**Background**

A group of prosthetics clinics fits people who have lost a right hand below the elbow and carry two bone implants, one in the radius and one in the ulna. These people can still turn the forearm, but a rigid connection between the implants blocks that movement. The clinics need a myoelectric hand with a wrist unit that lets it turn. They own the hands, lend them out and repair them in their own workshops.

**Goals**

- Key, pinch and power grips, commanded by two skin electrodes.
- All digits close within 1.5 s, and a grip holds with the power off.
- The hand turns 60° one way and 70° the other at the wearer's will.
- A knock that pushes a straight finger shut does no damage, and the finger returns by itself.
- One charge lasts a day of 500 grips.
- Battery and fingers can be changed with hand tools, without losing the wearer's fitted setting.

**Constraints**

- 100 complete sets a year.
- Each implant ends in a 10.5 mm round head, with a 45° cone behind it down to a 6 mm shaft. The two stand 18 to 27 mm apart. Each may lean 12° outward or 7° inward, one may also stand 5° askew, and their ends may differ by 1.5 mm either way.
- The hand comes off at the usual quick-disconnect wrist with a 50 mm lamination ring.
- The clinics' chargers and electrodes are for 7.4 V.
- Loads: 2 kg in the worn hand; on the bench, 49 N across the palm, 16 N on a fingertip and 26.5 N on the thumb pad. The hand alone, held at its wrist, carries 45 kg hooked on four fingers.
- At most 310 mm from the implant ends to the middle fingertip, 95 mm across the palm without the thumb, and 900 g with battery.
- Daily dry wear, usually under a glove.
- The maker is a small precision workshop. It has no production moulds for housings, and one or two fitters assemble by hand.

## Design

**What the arm has to carry**

The implants set the hardest load case. Two kilograms in the palm hang about 138 mm ahead of the wrist joints, and the hand's own weight adds roughly 0.7 N m, so the adapter sees 3.4 N m. With the thumb up, the implants take this as push and pull: 3.4 N m / 21 mm is about 165 N each, or 190 N at the closest spacing of 18 mm. The 49 N bench load gives 355 N and 414 N. Every millimetre of reach adds to these forces, so the wrist must stay short.

**Letting the bones turn the hand**

A motorised rotator is the obvious choice. It would have to hold about 2 N m for 2 kg carried 100 mm off the axis, and it would add length, mass and a sixth drive. It would also replace a movement that the wearer still has. Instead, each implant head spins in an acetal liner, and the radius carries its side of the hand round the ulna. No motor or brake is needed there, and only the skin electrodes' lead has to follow the turn.

Each head sits in a 15 mm aluminium holder. Two acetal keys lie in windows behind its cone, and a closed collar keeps them in. With the head's spanner flats turned toward them, the keys still bear on about 19 mm² of cone, which is 22 MPa at 414 N.

**Fitting implants that are never parallel**

Each holder ends in an 11 mm ball between two seat halves. The ulna seat slides lengthwise by ±1.5 mm, and the radius seat slides across to give 18 to 27 mm. M3 set screws lock tilt and position together. At 0.75 N m a screw presses with 0.75 / (0.2 × 0.003) = 1,250 N. With friction of 0.2 on two faces the seat holds 500 N, against 414 N.

With the palm down, both balls lie on the axis of the load's moment, and two free balls would rely on friction alone. So the radius ball has a cross pin, while the ulna ball stays free to follow an implant that stands askew. The tracks are milled in a 7075 base whose ribs tie its walls. The printed body only closes them.

**Five drives in a 95 mm palm**

One motor with tendons can't place index, thumb and the other fingers separately for three grips. A motor in each finger doesn't fit: the proximal segment is 40 mm long and 12 mm wide inside at its waist, while a 12 mm drive with its screw needs 31 + 26.5 mm. The four finger drives therefore lie side by side in the palm, and the fifth fills the thumb.

Each finger drive is a coreless motor with a 12.25:1 planetary gear and a Tr 4 × 1 screw. At the 1 A limit the motor gives 4.2 mN m. Through two stages at 90% and a screw at 44%, the nut pulls 4.2 × 12.25 × 0.81 × 2π × 0.44 = 115 N. It travels 21 mm for 90° of knuckle, which averages 1.5 N m. At 22 mm/s that takes 0.95 s.

The thumb is geared 42.9:1 and gives about 360 N on a 7.5 mm arm. Its 60° at 50°/s take 1.2 s, so the thumb sets the closing time.

The screw's lead angle is 5.2° and its friction angle about 6.5°, so a grip should hold without a brake.

**A finger that pulls hard and gives way**

A crossed link from the knuckle to the fingertip bends the middle joint by 97° while the knuckle turns 90°, so one nut curls the whole finger. The last joint is a fixed 20° bend.

The nut pulls through a folding brass link on a pin in two curved slots. Under pull, the link's heel keeps it nearly straight. A push on the finger folds the knee and runs the pin along the slots, and a torsion spring in the middle joint brings the finger back.

Prying a closed finger open loads the whole train, so an acetal shear pin is the part meant to break. Two sections of 2.4 mm at 56 MPa break at about 510 N. I estimate 410 N at that pin with 45 kg on the hook. Each knuckle turns on two full-complement 3 × 8 × 4 mm bearings, rated 300 N at rest. They carry about 150 N each at a fingertip load of 16 N, and up to 440 N as the shear pin breaks. That is past the rating, but they only rock, so I allow twice the rating.

**Getting an axle out between two fingers**

The knuckles stand 19.5 to 21.5 mm apart across the palm, and the fingers are 17.6 mm wide there. That leaves less than 4 mm, and the axle is 15.6 mm long. The index and little finger posts can be part of the chassis, because their axles come out sideways. The middle and ring knuckles are separate pieces on a 6 mm spigot with a dowel, and come off forward with their finger.

**A thumb set by hand**

A sixth motor for thumb swing would have to fit between the finger drives and the wrist plate, where less than 17 mm is left along the hand. The wearer sets it instead. A hardened cone on 14 disc springs drops into seats at 0°, 40°, 54° and 68°. With 87 N on 45° flanks at 7.5 mm radius it holds 0.65 N m before friction, and the thumb's own force asks 0.53 N m. A magnet and reed switch report the side position.

**Materials and processes for a hundred sets**

- Chassis, knuckles, adapter base and thumb frame are milled from 7075. Their inside corners are rounded for the cutter.
- Proximal segments are investment cast in 316, because they are thin U sections with curved backs. Their forks are cast with 0.5 mm of stock and milled.
- Covers, fingertips, thumb shells and sleeve are sintered PA12, which needs no mould. Pivot holes are sized in a jig.
- Flat links are laser cut from spring-hard strip. Pads and boot are compression moulded in small tools.
- Drives, bearings, wrist coupling, implant abutments and battery are bought.

**Power and wires**

The 7.4 V, 1.3 Ah pack sits in the sleeve behind the wrist, so no battery cable crosses the turning joints. A supply board fuses each way out, and the power switch cuts every drive. Supply and signals enter the hand through a four-pole coaxial plug. The control board lies under the back cover, close to the motors. Each drive lead is cut to the length of its own way, which makes a mix-up less likely. The thumb's lead loops near the swing axis.

**Assembly and repair**

Guide bushes and drives go into the chassis first, then the fingers, palm cover, thumb, wrist, board and back cover. At power-up each finger nut creeps forward at once, opening its finger, until it meets a fixed stop, and turns are counted from there. So the hand drops whatever it still holds after a power cut, a hot cup for instance. Before release the controller must be made to move nothing until the wearer signals the hand to open. Four floor screws free the sleeve and its battery, and the adapter keeps its setting. A pull dowel releases the thumb.

**Check against the brief**

- Three grips: provided by five drives and the thumb's seats; to be tested on wearers. The two electrodes signal only open and close, so how the wearer chooses between pinch and power has yet to be worked out in the controller.
- Closing in 1.5 s: to be tested. The thumb needs 1.2 s at 7.4 V without load, and a low battery or a stiff glove slows it.
- Holding without power: to be tested, since the friction margin is only 1.3°.
- Turning 60° and 70°: the spin joints allow it; friction under load is to be tested.
- Implant positions: each range is met alone, but not every combination. At 18 mm the collars are 0.2 mm apart. One implant leaning 7° inward needs about 20.2 mm, and two need 22.6 mm. This is a shortfall. Slimmer collars alone won't cure it, since two 15 mm holders leaning inward already touch at about 20.5 mm, so shorter, slimmer holders and collars must be worked out before release.
- Knock and return: a shortfall in the little finger; the rest is to be tested. I estimate that the little finger gives way by only about 75°, where the head of its folded link meets the bend in its shorter crossed link. A harder knock would strain both, so they must be reshaped to clear each other up to 90° before release. The spring gives about 32 N mm at a straight knuckle, the finger's weight takes 10, and the glove's stiffness is unknown.
- 500 grips: to be tested. At 2 A for 2 s each they take 0.56 Ah. The rest gives the electronics 46 mA over 16 hours, less than half of the 100 mA that their supply is sized for, so they must sleep between grips.
- 2 kg and 49 N: the locks hold by calculation; to be tested.
- 16 N and 26.5 N: to be tested. A straight fingertip bears 16 N on its locked screw but presses with only about 10 N.
- 45 kg hook: to be tested, on the hand alone. The adapter is not meant for it.
- Length: met, about 273 mm of the 310 mm allowed. Palm: met, about 84 mm of 95 mm.
- Mass: estimated at 720 g, to be weighed. The steel segments could bring it near 800 g, against a limit of 900 g.
- Wrist ring and 7.4 V electrodes: met, with a 50 mm ring and the electrodes fed from the 7.4 V pack. The charger works through a diode, so how full it charges the pack is to be tested.
- Battery change: to be tested. The plug lies about 28 mm deep in the sleeve on a 35 mm lead, and if tweezers can't reach it past the battery, the lead must be longer. Finger change: to be tested, since pressed pins must be driven out as well as screws. Neither touches the wearer's setting.

Two weak spots remain. The hand isn't sealed; dry wear doesn't ask for that, but how liners and joints last in daily use is to be tested. If a closed fist is pried open at the pad, the edge of the nylon axle hole can yield before the shear pin breaks, so that hole must get a metal bush.

The model doesn't yet have the shorter, slimmer holders and collars, the reshaped links in the little finger, the bushed axle holes, or the controller's wait at power-up, choice of grip and sleep between grips.

design.py (build123d, millimetres) builds the pieces and their assembly, and ends with product, the parts list, where each made piece names the folder of its shop programs. Its other words: bodies: what moves as one, the first standing still; joins: how the copies of a body hold; joints: a tree, each at 0 in the pose drawn; stops: copies that meet at the end of a range; loops: pins that close a linkage; couples: gears, screws, belts and cables; followers: pushed along until they touch; springs: their two ends; order: each copy with the way it comes from, and how far; show: about six seconds of the product at work; stands: false if it is held, hung or bolted down; mounted: what a wall, door or bench holds; bends: pressed aside as the other moves; yearly: how many are made in a year; spec: the ratings, loads, sizes and flows of such a product; drives: what moves each axis; tools: tool points with their payload; harnesses: wires and cables with their ends, holds and runs, cut to length. Part 1 of 4:

FILE: design.py
"""A five-motor myoelectric right hand on a passive wrist adapter for two bone implants.

x runs from the wrist plate toward the fingers, y out of the palm, z toward the thumb.
Each digit has a frame of its own: x along it, y the way it closes, z along its pivots.
Adapter, sleeve and wrist pieces are built with their z along the arm and their y toward the thumb.
"""

import math
from collections import namedtuple
from functools import cache

from build123d import *


ARM_HEIGHT = 44.2
PLAY, PRESS, PIN_PRESS, SEAM = 0.05, 0.04, 0.02, 0.2
SINK = {2: 4.5, 3: 6.7}  # countersinks for ISO 10642

# Implants and their holders; heights count from the centre of the ball foot
ULNA_Z, IMPLANT_SPACING, BALL_X = -13.5, 21, -68
FOREARM_RANGE, TILT_RANGE, SKEW_RANGE, SPACING_RANGE, OFFSET_RANGE = (-60, 70), (-12, 7), (-5, 5), (-3, 6), (-1.5, 1.5)
HEAD_D, HEAD_END, HEAD_CONE, SHAFT_D, SHAFT_END, HEX_FLATS, HEX_LENGTH = 10.5, -9.5, (-18.5, -20.75), 6, -42, 5, 3
HOLDER_D, HOLDER_SHOULDER, HOLDER_RIM, HOLDER_BORE, HOLDER_FLOOR = 15, -7.5, -23.5, 12.5, -8.5
BALL_D, BALL_FLAT, NECK_D, TILT_PIN = 11, 2.3, 6.5, 14
LINER_HOLE, LINER_PLAY, LINER_PRESS = 8, 0.1, 0.08
LINER_BORE = HEAD_D + LINER_PLAY + LINER_PRESS  # as turned: pressing the liner in closes it by the interference
WINDOW, WINDOW_BRIDGE = (-21.2, -18.6), 6.2
COLLAR, COLLAR_WIDTH, COLLAR_BACK, COLLAR_FRONT, COLLAR_PLAY = (-20.2, -9.8), 20, 11.7, 8.9, 0.1
LATCH_Z, LATCH_HOLE = sum(COLLAR) / 2, 2.2  # the collar's screw seats on its head, with its end 0.8 deep in this hole of the holder and clear of the liner
JAW_LENGTH, JAW_HEIGHT, JAW_FACE, JAW_BACK, JAW_CHAMFER, JAW_PLAY = 15.2, 7, 0.5, 9, 1.1, 0.3

# Adapter base and body
BASE_X, BASE_TOP, BASE_LENGTH, BASE_WIDTH, BASE_WALL, BASE_FLOOR = -60, -74.2, 52, 30, 3, 3
BODY_LENGTH, BODY_ROUND, BODY_OPENING = 54, 5, 15.3
BODY_SCREWS, BODY_SCREW_X = (-22, -9.5, 2.5, 21), -70.7
LOCK_SCREWS = (ULNA_Z, ULNA_Z + IMPLANT_SPACING - 1, ULNA_Z + IMPLANT_SPACING + 5)  # two on the radius track, so that one is behind the ball at any spacing
BASE_SCREWS, BASE_THREAD = [(a, b) for a in (-12, 12) for b in (-17, 17)], 6.5
CORE_END, CORE_ROUND, BOSS_WIDTH, BOSS_ROOM = 24, 1.6, 5.6, 6.8  # the base's core with its two tracks, and the body's screw bosses

# Sleeve, and what it holds
SLEEVE_D, SLEEVE_END, SLEEVE_WALL, SLEEVE_FLOOR = 58, -15.5, 2.5, -57
FLOOR_D, FLOOR_SCREW_R, FLOOR_SCREW_ANGLES, FLOOR_BOSS, FLOOR_BOSS_LENGTH = 55, 23.2, (35, 145, 215, 325), 8.4, 7.5
BATTERY, BATTERY_HEIGHT, BATTERY_ROUND, BATTERY_PLAY = (30, 40), 18.5, 3, 0.5  # two pouch cells
FOAM_THICK, FOAM_SQUEEZE, LEDGE_BORE, LEDGE_THICK = 2, 0.5, 43, 1.5  # the battery is held by its corners, and its face may swell by 4 mm
SUPPLY_BOARD, SUPPLY_X, SUPPLY_THICK, SUPPLY_SCREWS = ((-9, 18), (-17, 18), (-24.5, 8)), -30, 1.6, ((-14.5, -5.5), (-14.5, 7.5))  # half of its outline
PANEL_D, PANEL_FACE, PANEL_THICK, PANEL_DEPTH, SWITCH_X, SOCKET_X = 8, 27.5, 3, 6, -47, -33.5
SWITCH_LENGTH, SWITCH_WIDTH, SWITCH_HEIGHT, SWITCH_KNOB, SWITCH_TRAVEL = 12.7, 6.6, 6.4, 3.9, 2.4  # subminiature slide switch

# Quick-disconnect wrist with a 50 mm lamination ring
WRIST_D, RING_END, RING_FLOOR, RING_MOUTH = 50, -27, -24, -11
HUB_D, CAGE_D, CAGE, LOCK_X, LOCK_BALL, LOCK_PROUD, COAX_D, COAX_FRONT = 36, 40, (-22, -8), -17, 3, 0.5, 12, -5
COAX_PIN = ((7, -20), (5.5, -16), (4, -12), (2.5, -8))
PLATE_D, PLATE_THICK, PLATE_RIM, PLATE_STEP, PLATE_BORE, WRIST_SCREW_SEAT = 46, 5.5, 2.8, 1.2, 18, -6
PLATE_NOTCH = (-5, -0.5)
WRIST_SCREW_R, WRIST_SCREW_ANGLES = 12.5, (37, 135, 225, 315)
COVER_SCREW_R, COVER_SCREW_ANGLES, COVER_SCREW_SEAT = 19.6, (85, 290), 1.5

# Fingers: place of the knuckle pivot, fan and roll, length of the first segment and from the middle joint to the fixed bend, angle as drawn
Finger = namedtuple("Finger", "at fan roll proximal middle angle")
FINGERS = {
    "index": Finger((104, -7, 28.5), 3, -5, 40, 24, 38),
    "middle": Finger((108.5, -10, 7), -1.5, 2, 40, 24, 38),
    "ring": Finger((104, -8, -14.5), -6, 7, 40, 24, 38),
    "little": Finger((96.5, -2.5, -34), -11, 13, 36, 15, 37),
}
INDEX, MIDDLE, RING, LITTLE = FINGERS.values()
KNUCKLE_RANGE, TIP_BEND = 90, 20
KNEE_FOLDED = 42  # a straight finger that is pushed shut, with its nut on the stop, has folded the knee right up by this angle

# Knuckles, in a finger's frame
POST_BACK, POST_PALM, POST_NOSE, POST_WIDTH, POST_ROUND, POST_ROOT = -9, 5.4, 11.5, 9, 3, -8.5
POST_SLOT, POST_SLOT_FLOOR, POST_RUN_OUT = 2.7, 1.2, (-8, 3.4)
SHELF_FACE, KNUCKLE_SEAT, GUIDE_FACE, GUIDE_REAR = -5, -7, -17, -23
GUIDE_BUSH, GUIDE_BUSH_D, GUIDE_BOSS = (-28.5, -18.5), 8, 11  # in a fist 6 mm of the nut are still in the bush
SPIGOT_D, SPIGOT_END, SPIGOT_Y, SPIGOT_PIN_X = 6, -18.5, -1, -15.3
# Flanged 693 without a cage, since it only rocks: its ten balls are rated 300 N at rest, and may take twice that. Each carries 150 N at a fingertip's 16 N, and 440 N as the shear pin breaks
BEARING_D, BEARING_WIDTH, BEARING_FLANGE, BEARING_LIP, BEARING_NOSE, BEARING_PRESS = 8, 4, 9.5, 0.9, 0.2, 0.01

# Finger linkage
PIN_D, AXLE_D, AXLE_PLAY, AXLE_SHORT, AXLE_THREAD = 2, 3, 0.01, 1, 5
AXLE_MOUTH = SINK[2] - 2 * AXLE_SHORT  # the heads seat in the axle, and so don't draw the ears together
DOWEL_D = PIN_D + PIN_PRESS  # ground oversize, to press into an H7 hole
LINK_ON_POST, LINK_ON_DISTAL, DRIVE_PIN = (6, -4), (4, 5.5), (12, 8.5)
CROSS_LINK_THICK, CROSS_LINK_WIDTH, CROSS_LINK_EYE, CROSS_LINK_CRANK = 2.5, 3.2, 2.6, (12, 4.5, 2.6, 2)  # the crank clears the spring: start and elbow from the end, offset, radius
DRIVE_LINK_LENGTH, DRIVE_LINK_EYE, DRIVE_LINK_WIDTH, DRIVE_LINK_HEAD, TONGUE = 17, 2.1, 6, 8, 2.9
KNEE, KNEE_HEEL, KNEE_EYE, KNEE_RANGE = (9.5, 0.7), 4.2, 2.7, 115  # the knee stays a little bent under pull, so that a push folds it toward the palm
# The shear pin goes first, at 510 N. The drive pin then has 930 MPa of 1,400, and in a fist the cross link 350 of 1,000 and the nylon round its pin 36 of 48
SHEAR_PIN_D, SHEAR_PIN_LENGTH, DISTAL_PIN_D = 2.4, 6.4, 2.5
SLOT_PATH, SLOT_WIDTH = (DRIVE_PIN, (16.5, 7), (20.3, 4.2)), 2.1
KNUCKLE_WIDTH, WAIST_WIDTH, MIDDLE_WIDTH = 17.6, 15, 16.4
KNUCKLE_GAP, MIDDLE_GAP, GAP_ROUND, GAP_STOCK = 11.4, 12.4, 2.1, 0.5  # both forks are milled; the knuckle's leaves 0.2 over its bearings
EAR_R, PROXIMAL_WALL, PROXIMAL_BACK, LOBE, CHANNEL_START, WEB_START, WEB_SHORT = 3.8, 1.5, -7.3, (9, 12), 6.5, 12.3, 6.5
ROOT_WIDTH, ROOT_R, LINK_ROOM, PAD_START, PAD_SEAT, HALF_SCREW_SEAT = 12, 4.6, 1.45, 4, 0.8, -2
CREASE_WIDTH, CREASE_DEPTH, SCOOP_START, SCOOP_FLOOR = 1, 0.35, 9.5, 5.3
BEAD_D, BEAD_DEPTH, BEAD_WIDTH, PAD_BEADS, THUMB_BEADS = 3, 1.15, 6, (8.4, 13.1), (5, 11)  # each pad buttons in by two beads
# Return spring: 27 N mm with the finger straight, or 32 at the knuckle: 10 lift the finger, and the rest is for seals and glove. Curled it has 57 N mm or 1,130 MPa. The preload is in degrees, with the finger straight
COIL_R, COIL_WIRE, COIL_PITCH, COIL_TURNS, COIL_LEGS, COIL_PRELOAD = 3.7, 0.8, 0.82, 9, (10, 7), 85
COIL_ROOM, COIL_POCKET, ARCH_DROP = (COIL_TURNS * COIL_PITCH + COIL_WIRE) / 2 + 0.25, COIL_R + COIL_WIRE, 0.42
ARBOR_D, ARBOR_AT = 5.8, (0, -0.4)  # the coil stays free on it in a fist; set toward the finger's back, it holds the coil away from the cross link

# Finger drives
NUT_LINE, NUT_D, NUT_LENGTH, NUT_NOSE, NUT_SLOT, NUT_SLOT_FLOOR, NUT_BORE_END = 12.5, 7, 28.5, 3.4, 3.1, -6.5, -3.2
NUT_BUSH_D, NUT_BUSH_PITCH, NUT_BUSH_LENGTH, NUT_BUSH_RELIEF = 5.5, 0.5, 7, (4.9, 1)  # relief: diameter, length
NUT_FLANGE_D, NUT_FLANGE_THICK, NUT_STOP_DROP, DRIVE_LIP = 9.5, 1, 3, 1  # the stop's top lies this far under the screw's axis, so that the drive drops in over it
LEAD_D, LEAD_PITCH, LEAD_LENGTH = 4, 1, 26.5
DRIVE_FACE, MOTOR_D, MOTOR_CAP, DRIVE_HEAD, DRIVE_LENGTH, DRIVE_HOLES, DRIVE_HOLE_DEPTH = -55.5, 12, 3, 6, 31, (-3.5, 3.5), 6
DRIVE_SCREW_LENGTH = {INDEX: 10, MIDDLE: 8, RING: 10, LITTLE: 16}

# Chassis; plan outlines are (z, x), end outlines (y, z), with corner radii
SHELF_SIDES, SHELF_PALM = (-41, 36.3), 5.8
SHELF_BACK = ((-13.3, SHELF_SIDES[1], 6), (-17.3, 14, 40), (-17, -6, 40), (-13, -25, 40), (-7.5, SHELF_SIDES[0], 6))
GUIDE_END = ((-5, 32.3), (12.1, 32.3, 5), (8.2, 6, 50), (10.4, -13, 50), (14.5, -25, 6), (16, -36, 5), (-5, -36))
DECK = (-7.7, -4.2)
DECK_PLAN = ((-12, 8), (-12, 25, 6), (-31, 38, 6), (-31, 78), (0, 87), (31, 84), (31, 38, 6), (17, 26, 6), (17, 18, 4), (12, 13, 4.5), (12, 8))
FLANGE, FLANGE_FRONT = (-13, 16, -12, 12), 10
BOARD, BOARD_Y, BOARD_THICK, BOARD_ROUND = (36, 73, -25, 29), -10.2, 1, 1.5  # x from and to, z from and to
BOARD_SCREWS, PALM_SCREWS = ((52.5, 25.5), (52.5, -21.5), (69.5, 0)), ((63, 17), (63, -16.6))  # (x, z)
BOARD_SOCKETS = {"index": (39.3, 23.6), "middle": (39.3, 13.6), "ring": (39.3, -9.9), "little": (39.3, -19.8), "thumb": (67, 23.8), "wrist": (46.2, -2), "reed": (68.5, -21.2), "button": (50.8, 9.2)}
NOTCH_R, NOTCH_END, NOTCH_FLOOR = 2.8, 9, -1.5  # the way of the wrist lead through the flange

# Electrics
SUPPLY_VOLTS, SUPPLY_AMPS, MOTOR_AMPS = 7.4, 5, 1
DRIVE_WIRES = {"M1": ("red", 0.5), "M2": ("black", 0.5), "GND": ("grey", 0.01), "+3V3": ("orange", 0.01), "A": ("yellow", 0.001), "B": ("green", 0.001)}
WRIST_WIRES = {"VBAT": ("AWG22 PTFE red", SUPPLY_AMPS), "GND": ("AWG22 PTFE black", SUPPLY_AMPS), "OPEN": ("AWG26 PTFE white", 0.001), "CLOSE": ("AWG26 PTFE blue", 0.001)}
BATTERY_WIRES = {"GND": ("AWG22 silicone black", SUPPLY_AMPS), "CELL": ("AWG22 silicone red", SUPPLY_AMPS), "NTC": ("AWG26 silicone yellow", 0.001)}
SWITCH_WIRES = {"BAT": ("AWG22 PTFE brown", SUPPLY_AMPS), "VBAT": WRIST_WIRES["VBAT"]}
SOCKET_WIRES = {net: (f"AWG28 PTFE {colour}", amps) for net, colour, amps in (("CHARGE", "brown", 0.65), ("NTC", "yellow", 0.001), ("GND", "black", 0.65), ("VSKIN", "red", 0.01), ("OPEN", "white", 0.001), ("CLOSE", "blue", 0.001))}

# Covers
COVER_WALL, COVER_EDGE, PALM_SHORT, PALM_STEP = 1.5, ((46, 94), (7, 94.3), (-52, 77.5)), 7.5, 5
COVER_SEAM, SEAM_ROLL = ((0, -16), (12, -16, 8), (21, -7.5, 10), (110, -6)), 3
RIB_FIRST, RIB_PITCH, RIB_WIDTH, RIB_HEIGHT, RIB_ENDS = 14, 6.2, 3.4, 0.7, (50, 50, 50, 50, 4, 1)
RIB_TIP_Y, RIB_TIP_Z, RIB_FLANK_Y = 4.7, -42, 7  # where the first rib ends on the little finger's flank, and all on the thumb's
BAND_FIRST, BAND_PITCH, BAND_COUNT, BAND_SPINE, BAND_SEAM, BAND_DEPTH = 18.5, 15, 5, 5, 0.8, 0.3  # the seams across the back, and the one along it
BUTTON_AT, BUTTON_LEAN, BUTTON_D, BUTTON_THICK = (66, -21.2, -6), (3.5, 4.5), 19, 0.7
HOOK_X, HOOK_WIDTH, HOOK_THICK, HOOK_BARB = (42, 56), 7, 1, 0.8

# Skins. Rows: x, y from and to, z from and to, fullness (2 an ellipse, 6 nearly square); the palm also arches, and leans across
PALM_ROWS = (
    (PLATE_THICK, -22, 24, -22, 22, 2.1, 0, 0),
    (14, -24, 25, -29.5, 32, 2.35, 0, 0.3),
    (26, -24.5, 24, -34.5, 37.5, 2.8, 1, 0.6),
    (45, -23.5, 19.5, -39, 39.5, 3.6, 2.7, 1.2),
    (68, -22, 14.5, -42.5, 39.5, 4.7, 5, 2),
    (86, -20, 12.5, -44.3, 39, 6, 6, 2.7),
    (99, -19.3, 11.5, -44.5, 38.5, 6.2, 6, 2.8),
)
MOUND_ROWS = (
    (1, 20, 31, 8, 20, 2.2),
    (4.8, 14, 38, -4.5, 25, 2.6),
    (14, 12, 38.6, -5, 27, 2.5),
    (24, 10, 38.5, -5, 29, 2.7),
    (38, 8, 32, 0, 33, 2.4),
    (48, 9, 25, 9, 34, 2.2),
    (53, 10, 15.5, 19, 29, 2),
)
THUMB_ROWS = (
    (27, -17.5, 2.8, -10.7, 10.7, 2.8),
    (42, -19.5, 4, -11.3, 11.3, 2.6),
    (53, -21, 3.5, -11.8, 11.8, 2.6),
    (68, -17, 2.7, -10, 10, 3),
    (80, -14.7, 2.7, -8.85, 8.85, 4.5),
    (89, -14.5, 2.7, -8.85, 8.85, 5),
)
BOOT_ROWS = (
    (-15.5, 2, 6, 1, 4, 2),
    (-14, -6, 13, -5, 10, 2.2),
    (-9, -13, 20, -10, 14.5, 2.6),
    (1, -18, 21.5, -12.5, 15, 2.8),
    (15, -21, 17, -13.5, 14, 2.7),
    (30, -22, 10, -13, 13, 2.6),
    (41, -20.7, 5.3, -12.6, 12.6, 2.6),
)
THUMB_TIP_ROWS = (
    (-5, -3.6, 11, -7, 7, 3.5),
    (3, -4.2, 12.3, -8.5, 8.5, 3.2),
    (11, -3.5, 12.5, -9.5, 9.5, 2.7),
    (20, -3.5, 10.2, -9, 9, 2.4),
    (26, -3.2, 7, -6.8, 6.8, 2.2),
    (28.5, -1.8, 4, -4, 4, 2),
    (29.3, 0, 1.8, -1.2, 1.2, 2),
)
BOOT_WALL, BOOT_HEEL, BOOT_SKIRT, THUMB_WALL = 1.3, (11, 22), 12.4, 1.4
MOUND_FOLDS = (((8, 29), (56, 21.5)), ((8, 34.3), (52, 26.5)))
BOOT_FOLDS = ((-4, 4, 21, 23), (11, 18, 26.5, 28.5), (25, 31, 32, 34), (37.5, 45, 37.5, 45))  # from and to at the back, then at the palm side
BOOT_PATCH = ((-5, -3, 4.5), (0, 4, 5.5))  # the oval on the heel's palm side
VENTS = ((45, -17.1, -11), (49.5, -17.8, -10.5), (54, -18, -11), (58.5, -17.2, -11.8), (62.5, -15.8, -13))

# Thumb
SWING_Y, SWING_Z, SWING_PINCH, SWING_RANGE, SWING_ARM, PIVOT_D = 26.5, 7.5, 54, 68, 16, 4  # at the pinch angle the pad lies between index and middle finger
THUMB_X, THUMB_YAW, THUMB_LIFT, THUMB_RANGE, THUMB_TIP_ANGLE = 16, 12, 19.5, (-32, 28), 30
THUMB_JOINT, THUMB_EAR_R, THUMB_GAP = (82, -9.5), 4.2, 12.6
NAIL, NAIL_HEIGHT, TIP_SCREWS = ((2.5, 8, 2), (6, 14, 4), (4.6, 26.5, 3)), 0.4, ((9, 0.5), (23.5, 0.2))  # half of the nail's outline, (z, x)
# Inside the thumb
TOWER, TOWER_R, FORK_R, FORK_CHEEK, FORK_TOP, FORK_GROOVE = (FLANGE_FRONT, 20), 4.5, 10, 3.3, 8.2, 7.2
DETENT_R, DETENT_SEAT, DETENT_LIFT, DETENT_PLATE, DETENT_BORE, DETENT_DEPTH, MAGNET_AT = 7.5, 2, 0.5, 1.2, 6.1, 7.8, (-7, -2.2)
PLUNGER_D, PLUNGER_HEAD, STEM_D, STEM_LENGTH = 6, 2.5, 3, 6.7
# The disc springs press with 87 N, and 120 N as the cone climbs out. Before friction that holds 0.65 to 0.9 N m; the thumb's 26.5 N ask 0.53
DISC_COUNT, DISC_BORE, DISC_THICK, DISC_STACK = 14, 3.2, 0.3, 5.2
# Seats for the side position, and for the pad on the index finger, on index and middle, and on the middle finger. The last three run into each other, so that the cone never stands on a flat between them
DETENT_ANGLES = (0, 40, SWING_PINCH, SWING_RANGE)
STOP_AT, STOP_LENGTH, STOP_THREAD = (-4.5, -6.5), 12, 7.5  # a key from the back of the hand sets at which seat the swing ends: 2.8 turns in for the second last, 5.2 for the one before
LUG_WIDTH, LUG_BOSS, LUG_SLOT, BUSH_D = 8.8, 12, 4.8, 5.5
THUMB_LINE, TIP_LINK_PIN, THUMB_LINK_THICK, THUMB_OUTLET = -7.5, (81.3, -0.5), 1.5, (-2.6, 6.7)
TIP_LINK_EYE, TIP_LINK_PATH = 2.3, ((7, -7, 1.9), (16, -2.6, 1.6), (46, -1.4, 1.6), (66, -1.4, 1.1), (75, -1.3, 1.1))  # (x, y, half width) between drive and shell
FRAME_BLOCK, FRAME_HEIGHT, FRAME_WIDTH, LINK_WAY, SHELL_SCREW_X = (20, 43), 11, 17, -4.2, 31.5
THUMB_NUT_LENGTH, THUMB_NUT_NOSE, THUMB_NUT_FLOOR, THUMB_BORE_END, PULL_LINK_LENGTH, PULL_LINK_WIDTH = 14.5, 2.6, -3, -2.2, 19, 4.6
THUMB_LEAD_LENGTH, THUMB_DRIVE_LENGTH, THUMB_FLANGE_D = 13, 27, 6.8
NOSE_D, NOSE_PITCH, NOSE_LENGTH, NOSE_THREAD = 8, 0.75, 6.5, 5.7
NOSE_NUT_FLATS, NOSE_NUT_THICK, NOSE_SPARE = 10, 2, 0.4  # the spare thread is half a turn, for clocking the drive
TIE_AT, TIE_HOLE = (17.3, -5.2), 2.8
REED_LENGTH, REED_WIDTH, REED_Y = 9, 2.5, 19.5  # on the tower's flank, along the magnet's axis: closed in the side position, open when opposed
LEAD_WAY = (18, 31, 3, 21)  # x from and to, z from and to


# ---------------------------------------------------------------- frames and linkages


def turned(point, angle, about=(0, 0)):
    """A point turned about the origin, then counted from `about`."""
    c, s = math.cos(math.radians(angle)), math.sin(math.radians(angle))
    return about[0] + c * point[0] - s * point[1], about[1] + s * point[0] + c * point[1]


def heading(a, b):
    return math.degrees(math.atan2(b[1] - a[1], b[0] - a[0]))


def facing(at, way):
    """A place whose z points that way."""
    return Plane(origin=at, z_dir=way).location


def spot(frame, *point):
    return (frame * Pos(*point)).position


def finger_frame(finger):
    return Pos(*finger.at) * Rot(0, -finger.fan, 0) * Rot(finger.roll, 0, 0)


def drive_frame(finger):
    """On the lead screw's axis, abreast of the knuckle, and level with the deck."""
    return finger_frame(finger) * Pos(0, NUT_LINE, 0) * Rot(-finger.roll, 0, 0)


def cross_link_length(finger):
    return math.dist(LINK_ON_POST, turned(LINK_ON_DISTAL, 0, (finger.proximal, 0)))


Linkage = namedtuple("Linkage", "joint link_pin distal_angle drive_pin nut_pin")


def linkage(finger, angle):
    """The crossed four-bar and the drive link at one angle of the knuckle."""
    joint = turned((finger.proximal, 0), angle)
    arm, span = math.hypot(*LINK_ON_DISTAL), math.dist(joint, LINK_ON_POST)
    corner = math.degrees(math.acos((arm**2 + span**2 - cross_link_length(finger) ** 2) / (2 * arm * span)))
    distal_angle = heading(LINK_ON_POST, joint) + 180 - corner - heading((0, 0), LINK_ON_DISTAL)
    pin = turned(DRIVE_PIN, angle)
    nut_x = pin[0] - math.sqrt(DRIVE_LINK_LENGTH**2 - (NUT_LINE - pin[1]) ** 2)
    return Linkage(joint, turned(LINK_ON_DISTAL, distal_angle, joint), distal_angle, pin, (nut_x, NUT_LINE))


NUT_STOP = linkage(INDEX, 0).nut_pin[0] - NUT_LENGTH  # where the flange of a straight finger's nut stands, with 5 mm of thread engaged
SWING = Pos(0, SWING_Y, SWING_Z)
THUMB_BASE = SWING * Pos(THUMB_X, 0, SWING_ARM) * Rot(0, 0, THUMB_YAW) * Rot(-90, 0, 0)
THUMB = THUMB_BASE * Rot(0, 0, -THUMB_LIFT)
THUMB_TIP = THUMB * Pos(*THUMB_JOINT) * Rot(0, 0, THUMB_TIP_ANGLE)

# ---------------------------------------------------------------- sketches and features

ADD, CUT, KEEP = Mode.ADD, Mode.SUBTRACT, Mode.INTERSECT
SIDE, END, PLAN = Plane.XY, Plane.YZ, Plane.ZX  # sketched in (x, y), (y, z) and (z, x)
FAR = 150


def outline(*corners):
    """A polygon of corners (a, b), or (a, b, radius) where it is rounded."""
    with BuildSketch() as sketch:
        points = [corner[:2] for corner in corners]
        area = sum(p[0] * q[1] - p[1] * q[0] for p, q in zip(points, points[1:] + points[:1]))
        Polygon(*(points if area > 0 else points[::-1]), align=None)
        for a, b, radius in (corner for corner in corners if len(corner) == 3):
            fillet(sketch.vertices().sort_by_distance((a, b, 0))[0], radius)
    return sketch.sketch


def oblong(a0, a1, b0, b1, radius=None):
    return outline(*[(a, b, radius) if radius else (a, b) for a, b in ((a0, b0), (a1, b0), (a1, b1), (a0, b1))])


def disc(d, at=(0, 0)):
    with BuildSketch() as sketch:
        with Locations(at):
            Circle(d / 2)
    return sketch.sketch


def hexagon(flats):
    return outline(*[turned((flats / math.sqrt(3), 0), 60 * k) for k in range(6)])


def lever(*eyes):
    """Circles (a, b, radius), each joined to the next by their common tangents."""
    with BuildSketch() as sketch:
        for a, b, radius in eyes:
            add(disc(2 * radius, (a, b)))
        for p, q in zip(eyes, eyes[1:]):
            way, spread = heading(p, q), math.degrees(math.acos((p[2] - q[2]) / math.dist(p[:2], q[:2])))
            add(outline(*[turned((eye[2], 0), way + side * spread, eye) for eye, side in ((p, -1), (q, -1), (q, 1), (p, 1))]))
    return sketch.sketch


def prism(sketch, plane, start, end, mode=ADD):
    """Extrudes a sketch between two heights over a plane."""
    return extrude(plane.offset(start) * sketch, amount=end - start, dir=plane.z_dir, mode=mode, clean=False)


def spin(*corners, mode=ADD, at=Pos()):
    """Revolves an outline of (radius, z) about z."""
    return revolve(at * (Plane.XZ * outline(*corners)), at.z_axis, mode=mode)


def steps(start, *stages, bore=0):
    """A turned part along z: each stage is (diameter, z where it ends)."""
    starts = [start, *(end for _, end in stages)]
    spin((bore / 2, start), *[(d / 2, z) for (d, end), begin in zip(stages, starts) for z in (begin, end)], (bore / 2, starts[-1]))


# A hole runs from its mouth down the -z of its place. kind: drill, ream, tap or flat (a counterbore); sink: a countersink's diameter
Bore = namedtuple("Bore", "place d depth kind sink", defaults=("drill", 0))


def drill(*bores):
    holes = []
    for place, d, depth, _, sink in bores:
        mouth = [(d / 2, (d - sink) / 2), (sink / 2, 0)] if sink else [(d / 2, 0)]
        holes.append(place * Solid.revolve(Plane.XZ * outline((0, -depth), (d / 2, -depth), *mouth, (0, 0)).face(), 360, Axis.Z))
    add(holes, mode=CUT, clean=False)


def cross_bore(at, d, width, kind="ream", sink=0):
    """Through a piece of that width, along its pivots."""
    return Bore(Pos(*at, width / 2), d, width, kind, sink)


def skin_section(x, y0, y1, z0, z1, fullness, arch=0, lean=0):
    points = []
    for k in range(24):
        c, s = turned((1, 0), 15 * k)
        reach = (abs(c) ** fullness + abs(s) ** fullness) ** (-1 / fullness)
        points.append(Vector(x, (y0 + y1 + (y1 - y0) * s * reach) / 2 + (arch * c * reach + lean) * c * reach, (z0 + z1 - (z1 - z0) * c * reach) / 2))
    return Wire([Edge.make_spline(points, periodic=True, parameters=list(range(25)))])


def even_rows(rows, count=18):
    """Rows at even steps, on curves that pass through the given ones and never overshoot them."""
    spans = [math.hypot(b[0] - a[0], max(abs(v - u) for u, v in zip(a[1:5], b[1:5]))) for a, b in zip(rows, rows[1:])]
    rates = [[(v - u) / h for u, v in zip(a, b)] for a, b, h in zip(rows, rows[1:], spans)]
    slopes = [rates[0], *([2 * p * q / (p + q) if p * q > 0 else 0 for p, q in zip(a, b)] for a, b in zip(rates, rates[1:])), rates[-1]]
    for i in range(count):
        s, k = i * sum(spans) / (count - 1), 0
        while k < len(spans) - 1 and s > spans[k]:
            s, k = s - spans[k], k + 1
        t, h = s / spans[k], spans[k]
        ends = zip(rows[k], rows[k + 1], slopes[k], slopes[k + 1])
        yield [(1 - t) ** 2 * ((1 + 2 * t) * a + t * h * p) + t * t * ((3 - 2 * t) * b + (t - 1) * h * q) for a, b, p, q in ends]


@cache
def skin(rows, grow=0, past=0):
    """A smooth solid through the rows, grown all round (a negative size gives the room inside) and drawn out past its ends."""
    rows, sections = list(even_rows(rows)), []
    for k, row in enumerate(rows):
        before, after = rows[max(k - 1, 0)], rows[min(k + 1, len(rows) - 1)]
        sides = [row[i] + (-1) ** i * grow * min(math.hypot(1, (after[i] - before[i]) / (after[0] - before[0])), 1.8) for i in range(1, 5)]
        sections.append(skin_section(row[0] + past * ((k == len(rows) - 1) - (k == 0)), *sides, *row[5:]))
    return Solid.make_loft(sections)


# ---------------------------------------------------------------- wrist adapter

RADIUS_Z = ULNA_Z + IMPLANT_SPACING
BODY_FLOOR, BODY_SIDE = BASE_X - BASE_FLOOR, BASE_WIDTH / 2 - BASE_WALL
BODY_SCREW_PLACES = [facing((side * BASE_WIDTH / 2, b, BODY_SCREW_X), (side, 0, 0)) for side, row in ((-1, BODY_SCREWS), (1, BODY_SCREWS[::3])) for b in row]
LOCK_SCREW_PLACES = [facing((BASE_WIDTH / 2, b, BALL_X), (1, 0, 0)) for b in LOCK_SCREWS]
BASE_SCREW_PLACES = [Pos(*at, SLEEVE_FLOOR) for at in BASE_SCREWS]
CORE_TOP, BOSS_FLOOR = BALL_X - JAW_HEIGHT / 2, BODY_SCREW_X + BOSS_WIDTH / 2 + SEAM
TILT_PIN_BORE = Bore(facing((BALL_D / 2, 0, 0), (1, 0, 0)), PIN_D, BALL_D, "ream")
LATCH_BORE = Bore(facing((0, -HOLDER_D / 2, LATCH_Z), (0, -1, 0)), LATCH_HOLE, HOLDER_D - HOLDER_BORE)
JAW_BORE = Bore(facing((0, 0, BALL_D / 2 - 0.2), (0, 0, -1)), PIN_D + PLAY, (TILT_PIN - BALL_D) / 2 + 0.4, "flat")


def make_abutment():
    with BuildPart() as part:
        spin((0, HEAD_END), (HEAD_D / 2, HEAD_END, 0.6), (HEAD_D / 2, HEAD_CONE[0]), (SHAFT_D / 2, HEAD_CONE[1]), (SHAFT_D / 2, SHAFT_END), (0, SHAFT_END))
        prism(hexagon(HEX_FLATS), SIDE, SHAFT_END - HEX_LENGTH, SHAFT_END)
        prism(disc(3.4), SIDE, SHAFT_END - HEX_LENGTH, HEAD_END, CUT)
        for side in (-1, 1):  # spanner flats
            prism(oblong(-HEAD_D, HEAD_D, side * 4.5, side * HEAD_D), SIDE, HEAD_CONE[1], HEAD_CONE[0] + 3, CUT)
    return part.part


def make_holder():
    """A cup for the abutment's head on a ball foot, with two windows for the keys. Only the radius foot is pinned; the ulna's follows an implant that stands askew."""
    r, neck = HOLDER_D / 2, NECK_D / 2
    with BuildPart() as part:
        Sphere(BALL_D / 2)
        prism(disc(2 * BALL_D), SIDE, BALL_FLAT, BALL_D, CUT)
        spin((0, 0), (neck, 0), (neck, HOLDER_SHOULDER + 0.7), (r - 0.7, HOLDER_SHOULDER), (r, HOLDER_SHOULDER - 0.7), (r, HOLDER_RIM + 0.4), (r - 0.4, HOLDER_RIM), (0, HOLDER_RIM))
        drill(Bore(facing((0, 0, HOLDER_RIM), (0, 0, -1)), HOLDER_BORE, HOLDER_FLOOR - HOLDER_RIM, sink=HOLDER_BORE + 0.6), TILT_PIN_BORE, LATCH_BORE)
        for side in (-1, 1):
            prism(oblong(side * WINDOW_BRIDGE / 2, side * HOLDER_D, -HOLDER_D, HOLDER_D), SIDE, *WINDOW, CUT)
    return part.part


def make_liner():
    """The plain bearing in which the abutment spins"""
    outer, inner = (HOLDER_BORE + LINER_PRESS) / 2, LINER_BORE / 2
    with BuildPart() as part:
        spin((LINER_HOLE / 2, HOLDER_FLOOR), (outer - 0.4, HOLDER_FLOOR), (outer, HOLDER_FLOOR - 0.4), (outer, HEAD_CONE[0]), (inner + 0.3, HEAD_CONE[0]), (inner, HEAD_CONE[0] + 0.3), (inner, HEAD_END), (LINER_HOLE / 2, HEAD_END))
    return part.part


def make_retaining_key():
    """Lies in a window behind the cone of the abutment's head. The holder's rim takes the pull, and the collar what the cone spreads: 7 MPa on the seat at 165 N, 16 at 355 N."""
    face, seat, top, under = WINDOW_BRIDGE / 2 + PLAY, HEAD_D / 2 - PLAY, WINDOW[0] + PLAY, WINDOW[1] - PLAY
    with BuildPart() as part:
        prism(disc(HOLDER_D) & oblong(face, HOLDER_D, -HOLDER_D, HOLDER_D), SIDE, top, under)
        spin((0, under), (seat, under), (0, under - seat), mode=CUT, at=Rot(0, 0, 180))
    return part.part


COLLAR_BORES = [
    Bore(Pos(0, 0, COLLAR[1]), HOLDER_D + COLLAR_PLAY, COLLAR[1] - COLLAR[0], "ream"),
    Bore(facing((0, -COLLAR_BACK, LATCH_Z), (0, -1, 0)), 2, COLLAR_BACK - HOLDER_D / 2 + SEAM, "tap", SINK[2]),
]
COLLAR_MOUTHS = [Bore(facing((0, 0, z), (0, 0, side)), HOLDER_D + COLLAR_PLAY, 1, "sink", HOLDER_D + COLLAR_PLAY + 0.6) for z, side in zip(COLLAR, (-1, 1))]


def make_collar():
    """A closed ring round both keys. With its screw eased by three turns it slides 1.7 mm toward the base, and the keys come out."""
    half = COLLAR_WIDTH / 2
    with BuildPart() as part:
        side = [(4.5, -COLLAR_BACK, 2), (half, -5.5, 8), (half, 4, 12), (half - 1.2, COLLAR_FRONT, 0.5)]
        prism(outline(*side, *[(-a, b, r) for a, b, r in reversed(side)]), SIDE, *COLLAR)
        chamfer(part.edges().filter_by(Axis.Z, reverse=True), 0.3)
        drill(*COLLAR_BORES)
        drill(*COLLAR_MOUTHS)
    return part.part


def make_jaw():
    """Half of a ball seat; z points from the ball toward the wall"""
    with BuildPart() as part:
        prism(oblong(-JAW_LENGTH / 2, JAW_LENGTH / 2, -JAW_HEIGHT / 2, JAW_HEIGHT / 2, 0.8), SIDE, JAW_FACE, JAW_BACK)
        ends = [(0, JAW_LENGTH / 2 + JAW_BACK - JAW_CHAMFER), (JAW_BACK, JAW_LENGTH / 2 - JAW_CHAMFER)]
        prism(outline(*ends, *[(z, -x) for z, x in reversed(ends)]), PLAN, -JAW_HEIGHT, JAW_HEIGHT, KEEP)
        Sphere(BALL_D / 2, rotation=(90, 0, -90), mode=CUT)
        drill(JAW_BORE)
    return part.part


def screw_bosses(width, face, radius):
    """Round the body's inserts, from a face outward."""
    with BuildSketch() as sketch:
        for a, b, _ in (place.position for place in BODY_SCREW_PLACES):
            add(oblong(math.copysign(face, a), math.copysign(BODY_SIDE, a), b - width / 2, b + width / 2, radius))
    return sketch.sketch


def track(centre, travel):
    return oblong(-JAW_BACK, JAW_BACK + JAW_PLAY, centre - JAW_LENGTH / 2 + travel[0], centre + JAW_LENGTH / 2 + travel[1], CORE_ROUND)


def make_adapter_body():
    """Closes the base's tracks and keeps the seats in them while they are set; the locks don't bear on it."""
    roof = CORE_TOP - SEAM
    with BuildPart() as part:
        prism(oblong(-BODY_SIDE, BODY_SIDE, -BODY_LENGTH / 2, BODY_LENGTH / 2, BODY_ROUND), SIDE, BASE_TOP, BODY_FLOOR)
        chamfer(part.edges().group_by(Axis.Z)[0], 0.4)
        prism(oblong(-FAR, FAR, -CORE_END - SEAM, CORE_END + SEAM), SIDE, roof, BODY_FLOOR, CUT)
        prism(screw_bosses(BOSS_WIDTH, JAW_BACK + JAW_PLAY, 0.9), SIDE, roof, BODY_SCREW_X + BOSS_WIDTH / 2)
        prism(lever((0, ULNA_Z - 2, BODY_OPENING / 2), (0, RADIUS_Z + SPACING_RANGE[1] + 2, BODY_OPENING / 2)), SIDE, BASE_TOP, roof, CUT)
        prism(track(ULNA_Z, (-0.3, 0.3)), SIDE, CORE_TOP - OFFSET_RANGE[1], roof, CUT)
        drill(*[Bore(place * Pos(0, 0, -BASE_WALL), 3, 3) for place in BODY_SCREW_PLACES])
    return part.part


BASE_BORES = [
    *[Bore(Pos(*at, BASE_X), 3, BASE_THREAD, "blind tap") for at in BASE_SCREWS],
    *[Bore(place, 2.2, BASE_WALL, sink=SINK[2]) for place in BODY_SCREW_PLACES],
    *[Bore(place, 3, BASE_WIDTH / 2 - JAW_BACK - JAW_PLAY, "tap") for place in LOCK_SCREW_PLACES],
]


def make_adapter_base():
    """The ulna seat slides lengthwise in one track and the radius seat across in the other. Three ribs tie the walls, so that each lock squeezes metal only."""
    with BuildSketch() as core:
        add(oblong(-BODY_SIDE, BODY_SIDE, -CORE_END, CORE_END))
        add(screw_bosses(BOSS_ROOM, JAW_BACK - 1, CORE_ROUND), mode=CUT)
    with BuildPart() as part:
        prism(oblong(-BASE_WIDTH / 2, BASE_WIDTH / 2, -BASE_LENGTH / 2, BASE_LENGTH / 2, 1), SIDE, BASE_TOP, BASE_X)
        prism(oblong(-BODY_SIDE, BODY_SIDE, -FAR, FAR), SIDE, BASE_TOP, BOSS_FLOOR, CUT)
        prism(core.sketch.faces().sort_by(SortBy.AREA)[-1], SIDE, CORE_TOP, BOSS_FLOOR)
        for side in (-1, 1):
            prism(oblong(-BODY_SIDE, BODY_SIDE, side * CORE_END, side * FAR, CORE_ROUND), SIDE, BASE_TOP, BODY_FLOOR, CUT)
        prism(track(ULNA_Z, (-0.1, 0.1)), SIDE, BASE_TOP, BODY_FLOOR, CUT)
        prism(track(RADIUS_Z, SPACING_RANGE), SIDE, BASE_TOP, BALL_X + JAW_HEIGHT / 2, CUT)
        drill(*BASE_BORES)
    return part.part


# ---------------------------------------------------------------- sleeve and wrist

SWITCH_PLACE, SOCKET_PLACE = (Pos(PANEL_FACE, 0, x) * END.location for x in (SWITCH_X, SOCKET_X))
SUPPLY_PLACE, BATTERY_TOP = Pos(0, 0, SUPPLY_X) * Rot(180, 0, 0), SLEEVE_FLOOR + FOAM_THICK - FOAM_SQUEEZE + BATTERY_HEIGHT
FLOOR_SCREWS = [turned((FLOOR_SCREW_R, 0), angle) for angle in FLOOR_SCREW_ANGLES]
FLOOR_SCREW_PLACES = [facing((*at, BASE_X), (0, 0, -1)) for at in FLOOR_SCREWS]
WRIST_SCREWS = [turned((WRIST_SCREW_R, 0), angle) for angle in WRIST_SCREW_ANGLES]
COVER_SCREWS = [turned((COVER_SCREW_R, 0), angle) for angle in COVER_SCREW_ANGLES]


def switch_outline(play=0):
    return oblong(*[side * (size + play) / 2 for size in (SWITCH_LENGTH, SWITCH_WIDTH) for side in (-1, 1)])


def battery_outline(grow=0):
    return oblong(*[side * (size / 2 + grow) for size in BATTERY for side in (-1, 1)], BATTERY_ROUND + grow)


def make_sleeve():
    """The battery slides out to the rear once the floor's four screws are out; the adapter keeps its setting."""
    r, seat, room, rebate = SLEEVE_D / 2, WRIST_D / 2 + 0.1, SLEEVE_D / 2 - SLEEVE_WALL, FLOOR_D / 2 + 0.15
    with BuildPart() as fittings:
        for a in (-1, 1):
            for b in (-1, 1):
                prism(oblong(a * (BATTERY[0] / 2 - 5), a * r, b * (BATTERY[1] / 2 - 5), b * r), SIDE, SLEEVE_FLOOR, BATTERY_TOP + LEDGE_THICK)
        prism(disc(LEDGE_BORE), SIDE, SLEEVE_FLOOR, RING_END, CUT)
        for at in FLOOR_SCREWS:
            prism(disc(FLOOR_BOSS, at), SIDE, SLEEVE_FLOOR, SLEEVE_FLOOR + FLOOR_BOSS_LENGTH)
        prism(battery_outline(BATTERY_PLAY), SIDE, SLEEVE_FLOOR, BATTERY_TOP, CUT)
        prism(oblong(PANEL_FACE - PANEL_THICK, r, -10.5, 10.5), SIDE, SLEEVE_FLOOR, RING_END - 0.5)  # land for switch and socket
        prism(oblong(SUPPLY_SCREWS[0][0] - 3, SUPPLY_SCREWS[0][0] + 3, -r, r), SIDE, SUPPLY_X, RING_END)  # bar and ledge under the supply board
        prism(oblong(-r, SUPPLY_BOARD[-1][0] + 1, -r, r), SIDE, SUPPLY_X, RING_END - 0.5)
        prism(disc(2 * room + 1), SIDE, SLEEVE_FLOOR, RING_END, KEEP)
    with BuildPart() as part:
        outside = [(rebate, BASE_X), (r, BASE_X, 0.8), (r, SLEEVE_END - 3), (r - 0.3, SLEEVE_END - 2.7), (r - 0.3, SLEEVE_END, 0.6)]
        inside = [(seat, SLEEVE_END), (seat, RING_END), (seat - 1, RING_END), (seat - 1, RING_END - 1), (room, RING_END - 2.5), (room, SLEEVE_FLOOR), (rebate, SLEEVE_FLOOR)]
        spin(*outside, *inside, at=Rot(0, 0, 90))
        add(fittings.part)
        drill(*[Bore(facing((*at, SLEEVE_FLOOR), (0, 0, -1)), 4, FLOOR_BOSS_LENGTH - 1.5) for at in FLOOR_SCREWS])
        drill(*[Bore(SUPPLY_PLACE * Pos(*at), 1.3, RING_END - SUPPLY_X) for at in SUPPLY_SCREWS])
        prism(switch_outline(SEAM), Plane(SWITCH_PLACE), -PANEL_DEPTH, 2, CUT)
        drill(Bore(SOCKET_PLACE * Pos(0, 0, 2), PANEL_D + 2.4, 2), Bore(SOCKET_PLACE, PANEL_D + SEAM, PANEL_DEPTH))
    return part.part


FLOOR_BORES = [Bore(place, 3.4, SLEEVE_FLOOR - BASE_X, sink=SINK[3]) for place in (*BASE_SCREW_PLACES, *FLOOR_SCREW_PLACES)]


def make_sleeve_floor():
    """Joins the adapter to the sleeve, and is the battery's lid"""
    with BuildPart() as part:
        prism(disc(FLOOR_D), SIDE, BASE_X, SLEEVE_FLOOR)
        drill(*FLOOR_BORES)
    return part.part


def make_battery_pad():
    """Drawn free: it presses the battery against the sleeve's ledges"""
    with BuildPart() as part:
        prism(battery_outline(), SIDE, SLEEVE_FLOOR, SLEEVE_FLOOR + FOAM_THICK)
    return part.part


def make_battery():
    with BuildPart() as part:
        prism(battery_outline(), SIDE, BATTERY_TOP - BATTERY_HEIGHT, BATTERY_TOP)
    return part.part


def supply_corners():
    return [*SUPPLY_BOARD, *[(a, -b) for a, b in reversed(SUPPLY_BOARD)]]


def make_supply_board():
    """Carries the battery's socket and a fuse for each way out of the sleeve; the parts face the battery"""
    with BuildPart() as part:
        prism(outline(*supply_corners()), SIDE, 0, SUPPLY_THICK)
        drill(*[Bore(Pos(*at, SUPPLY_THICK), 2.2, SUPPLY_THICK) for at in SUPPLY_SCREWS])
    return part.part


def make_power_switch():
    with BuildPart() as part:
        prism(switch_outline(), SIDE, -PANEL_DEPTH, SWITCH_HEIGHT - PANEL_DEPTH)
        prism(Pos(SWITCH_TRAVEL / 2, 0) * oblong(-SWITCH_KNOB / 2, SWITCH_KNOB / 2, -SWITCH_KNOB / 2, SWITCH_KNOB / 2, 0.4), SIDE, 0, 2.4)
    return part.part


def make_electrode_socket():
    with BuildPart() as part:
        steps(-PANEL_DEPTH, (PANEL_D, 0), (PANEL_D + 2, 0.8))
        drill(Bore(Pos(0, 0, 0.8), 6, 2), *[Bore(Pos(*turned((1.8, 0), 60 * k)), 0.8, 4) for k in range(6)])
    return part.part


def make_lamination_ring():
    """The arm's half of the quick-disconnect wrist."""
    with BuildPart() as part:
        steps(RING_END, (WRIST_D, RING_MOUTH - 2), (46.5, RING_MOUTH), bore=COAX_D)
        drill(Bore(Pos(0, 0, RING_MOUTH), CAGE_D + 0.1, RING_MOUTH - RING_FLOOR, sink=CAGE_D + 1.6))
        with Locations((0, 0, LOCK_X)):
            Torus(CAGE_D / 2 + LOCK_PROUD - LOCK_BALL / 2, LOCK_BALL / 2 + PLAY, mode=CUT)
    return part.part


def make_wrist_hub():
    """The hand's half of the quick-disconnect wrist."""
    with BuildPart() as part:
        steps(RING_FLOOR, (HUB_D, CAGE[1]), (38.5, -5.2), (37, -4.4), (38.5, -1.2), (36.5, 0), (PLATE_BORE - PLAY, 1.5), bore=COAX_D)
        for at in WRIST_SCREWS:
            drill(Bore(Pos(*at), 3.4, -WRIST_SCREW_SEAT), Bore(Pos(*at, WRIST_SCREW_SEAT), 6, -RING_FLOOR))
    return part.part


def make_ball_cage():
    with BuildPart() as part:
        steps(CAGE[0], (CAGE_D, CAGE[1]), bore=HUB_D)
        with Locations((0, 0, LOCK_X)), PolarLocations(CAGE_D / 2 + LOCK_PROUD - LOCK_BALL / 2, 12, 15):
            Sphere(LOCK_BALL / 2, rotation=(0, 0, 90))
        prism(disc(HUB_D), SIDE, *CAGE, CUT)
    return part.part


def make_coaxial_plug():
    with BuildPart() as part:
        steps(RING_END - 1.5, (COAX_D + 3, RING_END), (COAX_D, RING_FLOOR), *COAX_PIN)
        prism(oblong(-4, 0, -4.5, 4.5), SIDE, RING_END - 6, RING_END - 1.5)  # terminal block
    return part.part


def make_coaxial_socket():
    with BuildPart() as part:
        steps(RING_FLOOR, (COAX_D, COAX_FRONT))
        for d, end in COAX_PIN:
            prism(disc(d), SIDE, RING_FLOOR, end, CUT)
    return part.part


PLATE_BORES = [
    *[Bore(facing((*at, 0), (0, 0, -1)), 3.4, PLATE_THICK) for at in WRIST_SCREWS],
    *[Bore(facing((*at, 0), (0, 0, -1)), 2, PLATE_THICK) for at in COVER_SCREWS],
    *[Bore(facing((*at, 0), (0, 0, -1)), 3.5, COVER_SCREW_SEAT, "flat") for at in COVER_SCREWS],
]

def make_wrist_plate():
    """Its rim holds the cuff of a glove."""
    r, bore = PLATE_D / 2, PLATE_BORE / 2
    with BuildPart() as part:
        spin((bore + 0.4, 0), (r - 0.4, 0), (r, 0.4), (r, PLATE_RIM), (r - PLATE_STEP, PLATE_RIM + PLATE_STEP), (r - PLATE_STEP, PLATE_THICK), (bore + 1, PLATE_THICK), (bore, PLATE_THICK - 1), (bore, 0.4))
        prism(oblong(-r - 5, -r + 3.5, *PLATE_NOTCH, 1.6), SIDE, PLATE_RIM, PLATE_THICK, CUT)  # notch for lifting the back cover
        drill(*PLATE_BORES)
    return part.part


# ---------------------------------------------------------------- fingers

POST_BORES = [cross_bore((0, 0), BEARING_D - BEARING_PRESS, POST_WIDTH), cross_bore(LINK_ON_POST, PIN_D, POST_WIDTH)]
SPIGOT_PIN_BORE = Bore(facing((SPIGOT_PIN_X, SPIGOT_Y - SPIGOT_D / 2, 0), (0, -1, 0)), PIN_D, SPIGOT_D, "ream")


@cache
def post(root):
    """A knuckle's rounded post, slotted for the cross link."""
    nose = (POST_PALM - POST_BACK) / 2
    with BuildPart() as part:
        prism(lever((2 * root - nose, POST_BACK + nose, nose), (POST_NOSE - nose, POST_BACK + nose, nose)), SIDE, -POST_WIDTH / 2, POST_WIDTH / 2)
        fillet(part.edges().filter_by(Axis.Z, reverse=True), POST_ROUND)
        split(bisect_by=END.offset(root))
        prism(oblong(POST_SLOT_FLOOR, FAR, -FAR, FAR), SIDE, -POST_SLOT / 2, POST_SLOT / 2, CUT)
    return part.part


def run_out(root):
    """The blend in which a post's round back sinks into the knuckle block."""
    half = POST_WIDTH / 2
    with BuildPart() as part:
        section = END.offset(root) * outline((POST_BACK, -half, POST_ROUND), (POST_BACK, half, POST_ROUND), (POST_BACK + 4, half), (POST_BACK + 4, -half))
        extrude(section, amount=math.hypot(*POST_RUN_OUT), dir=Vector(POST_RUN_OUT).normalized())
    return part.part


def make_knuckle():
    r = (SPIGOT_D - 0.02) / 2
    with BuildPart() as part:
        add(post(KNUCKLE_SEAT))
        spin((0, SPIGOT_END), (r - 0.4, SPIGOT_END), (r, SPIGOT_END + 0.4), (r, KNUCKLE_SEAT), (0, KNUCKLE_SEAT), at=Pos(0, SPIGOT_Y) * Rot(0, 90, 0))
        drill(*POST_BORES, SPIGOT_PIN_BORE)
    return part.part


def proximal_arch(finger, inset, start, end):
    """The proximal segment's U section, drawn in by inset, between two places along it."""
    widths = ((-5, KNUCKLE_WIDTH), (4, KNUCKLE_WIDTH), (finger.proximal - 16, WAIST_WIDTH), (finger.proximal - 4, MIDDLE_WIDTH), (finger.proximal + 5, MIDDLE_WIDTH))
    sections = []
    for x, width in even_rows(widths, 12):
        half, back, corner = width / 2 - inset, PROXIMAL_BACK + inset, 6 - inset
        sections.append(END.offset(x) * outline((back, -half, corner), (back, half, corner), (15, half), (15, -half)))
    with BuildPart() as part:
        loft(sections)
        prism(oblong(start, end, -FAR, FAR), SIDE, -FAR, FAR, KEEP)
    return part.part


def fork_gaps(finger, stock=0):
    """In plan: the room between the ears at each end, less the stock that the casting has there."""
    ends = ((KNUCKLE_GAP, -20, WEB_START), (MIDDLE_GAP, finger.proximal - WEB_SHORT, FAR))
    return [oblong(stock - gap / 2, gap / 2 - stock, start + stock, end - stock, GAP_ROUND - stock) for gap, start, end in ends]


def channel_ends(finger):
    return CHANNEL_START, finger.proximal - WEB_SHORT + GAP_ROUND + SEAM


@cache
def proximal_casting(finger):
    length, r = finger.proximal, EAR_R
    back = [(-r, -r + 0.8, r - 0.1), (WEB_START + 2, PROXIMAL_BACK - 0.5), (length - WEB_SHORT, PROXIMAL_BACK - 0.5), (length - 4, -r, 3), (length + r, -r, r - 0.1)]
    palm = [(length + r, r, r - 0.1), (length - 6, r, 8), (LOBE[0] + 9.5, LOBE[1], 14), (*LOBE, 3), (LOBE[0], r, 2), (-r, r, r - 0.1)]
    outer, inner = proximal_arch(finger, 0, -FAR, FAR), proximal_arch(finger, PROXIMAL_WALL, *channel_ends(finger))
    with BuildPart() as part:
        add(outer)
        prism(outline(*back, *palm), SIDE, -FAR, FAR, KEEP)
        add(inner, mode=CUT)
        for gap in fork_gaps(finger, GAP_STOCK):
            prism(gap, PLAN, -FAR, FAR, CUT)
    return part.part


def proximal_bores(finger):
    """Each axle's hole is reamed through both ears, and countersunk from both sides."""
    axles = (((0, 0), KNUCKLE_WIDTH), ((finger.proximal, 0), MIDDLE_WIDTH))
    return [
        *[cross_bore(at, AXLE_D, width, sink=SINK[2]) for at, width in axles],
        *[Bore(facing((*at, -width / 2), (0, 0, -1)), AXLE_D, 1, "sink", SINK[2]) for at, width in axles],
    ]


def drive_slot():
    """The drive pin pulls at the near end; a push on the finger runs it along the slot."""
    with BuildSketch() as sketch:
        SlotArc(Edge.make_three_point_arc(*SLOT_PATH), SLOT_WIDTH)
    return sketch.sketch


def make_proximal(finger=INDEX):
    casting = proximal_casting(finger)
    with BuildPart() as part:
        add(casting)
        for gap in fork_gaps(finger):
            prism(gap, PLAN, -FAR, FAR, CUT)
        prism(drive_slot(), SIDE, -FAR, FAR, CUT)
        drill(*proximal_bores(finger))
        drill(*[Bore(bore.place * Pos(0, 0, 1), SINK[2], 1) for bore in proximal_bores(finger)])
    return part.part


def make_short_proximal():
    return make_proximal(LITTLE)


def distal_rows(finger):
    """The middle phalanx, then the tip beyond the fixed bend."""
    drop, bend = math.tan(math.radians(TIP_BEND)), finger.middle
    tip = ((6, 6.2, 6.6, 2.4), (13, 5.8, 6.8, 2.4), (18.5, 4.8, 6.1, 2.3), (21.7, 3, 4, 2.1), (23, 0.6, 0.9, 2))
    return (
        (-5.5, -5.2, 10, -7, 7, 4.6),
        (6, -6, 10.2, -7.1, 7.1, 3.8),
        (bend - 5, -6.7, 6.6, -7.2, 7.2, 2.5),
        (bend + 1, -6.2, 5.8, -6.5, 6.5, 2.4),
        *[(bend + x, x * drop - high, x * drop + high, -wide, wide, fullness) for x, high, wide, fullness in tip],
    )


def pad_seat(finger):
    return Pos(finger.middle, 0) * Rot(0, 0, TIP_BEND) * oblong(PAD_START, 40, PAD_SEAT, 20, 3.5)


def pad_beads(start, angle, distances, mode):
    """Under a pad's seat, which runs from a point at an angle."""
    for along in distances:
        prism(disc(BEAD_D, turned((along, -BEAD_DEPTH), angle, start)), SIDE, -BEAD_WIDTH / 2, BEAD_WIDTH / 2, mode)


def finger_beads(finger, mode):
    pad_beads(turned((0, PAD_SEAT), TIP_BEND, (finger.middle, 0)), TIP_BEND, PAD_BEADS, mode)


def half_screws(finger):
    """Three screws join the halves from the little finger's side."""
    spots = [(11.5, -2), *(turned((x, -2), TIP_BEND, (finger.middle, 0)) for x in (4.5, 17))]
    return [facing((*at, HALF_SCREW_SEAT), (0, 0, -1)) for at in spots]


def screw_holes(places):
    for place in places:
        drill(Bore(place * Pos(0, 0, 8), 3.5, 8), Bore(place, 2.1, -HALF_SCREW_SEAT), Bore(place, 1.3, 6.5))


def crease(finger):
    """The fine groove round the fixed bend."""
    with BuildPart() as part:
        prism(Pos(finger.middle + 1, 0) * Rot(0, 0, TIP_BEND / 2) * oblong(0, CREASE_WIDTH, -12, 12), SIDE, -12, 12)
        add(skin(distal_rows(finger)[:6], -CREASE_DEPTH), mode=CUT)
    return part.part


@cache
def distal(finger):
    groove = crease(finger)
    with BuildPart() as part:
        add(skin(distal_rows(finger)))
        add(groove, mode=CUT)
        prism(outline((SCOOP_START - 1, 12), (SCOOP_START + 1.5, SCOOP_FLOOR + 0.5, 2.5), (finger.middle - 1, SCOOP_FLOOR), (finger.middle + 1, 12)), SIDE, -FAR, FAR, CUT)  # flat of the middle phalanx
        prism(outline((-ROOT_R, -6, 5), (FAR, -20), (FAR, 20), (0, 10.2, 4), (-ROOT_R, 2, 4)), SIDE, -FAR, FAR, KEEP)
        relief = outline((-10, -10), (0, -10), (4.6, -3, 5), (5.2, 2.5, 5), (12, 12), (-10, 12))  # room for the ears
        prism(relief, SIDE, ROOT_WIDTH / 2, FAR, CUT)
        prism(relief, SIDE, -FAR, -ROOT_WIDTH / 2, CUT)
        prism(outline((-10, 0), (7.8, 0), (7.8, 7), (9.5, 15), (-10, 15)) - disc(ARBOR_D, ARBOR_AT), SIDE, -LINK_ROOM, LINK_ROOM, CUT)
        leg = -COIL_R - COIL_WIRE / 2
        way_of_leg = [(COIL_POCKET, leg), (COIL_LEGS[1] + 0.8, leg), (COIL_LEGS[1] + 0.8, leg + 2 * COIL_WIRE), (COIL_POCKET, leg + 2 * COIL_WIRE)]
        pocket = outline((-10, -10), (COIL_POCKET, -10), *way_of_leg, (COIL_POCKET, COIL_POCKET, COIL_POCKET - 0.2), (-10, COIL_POCKET))
        prism(pocket - disc(ARBOR_D, ARBOR_AT), SIDE, -COIL_ROOM, COIL_ROOM, CUT)  # the hub is the spring's arbor
        prism(pad_seat(finger), SIDE, -FAR, FAR, CUT)
        finger_beads(finger, CUT)
        screw_holes(half_screws(finger))
    return part.part
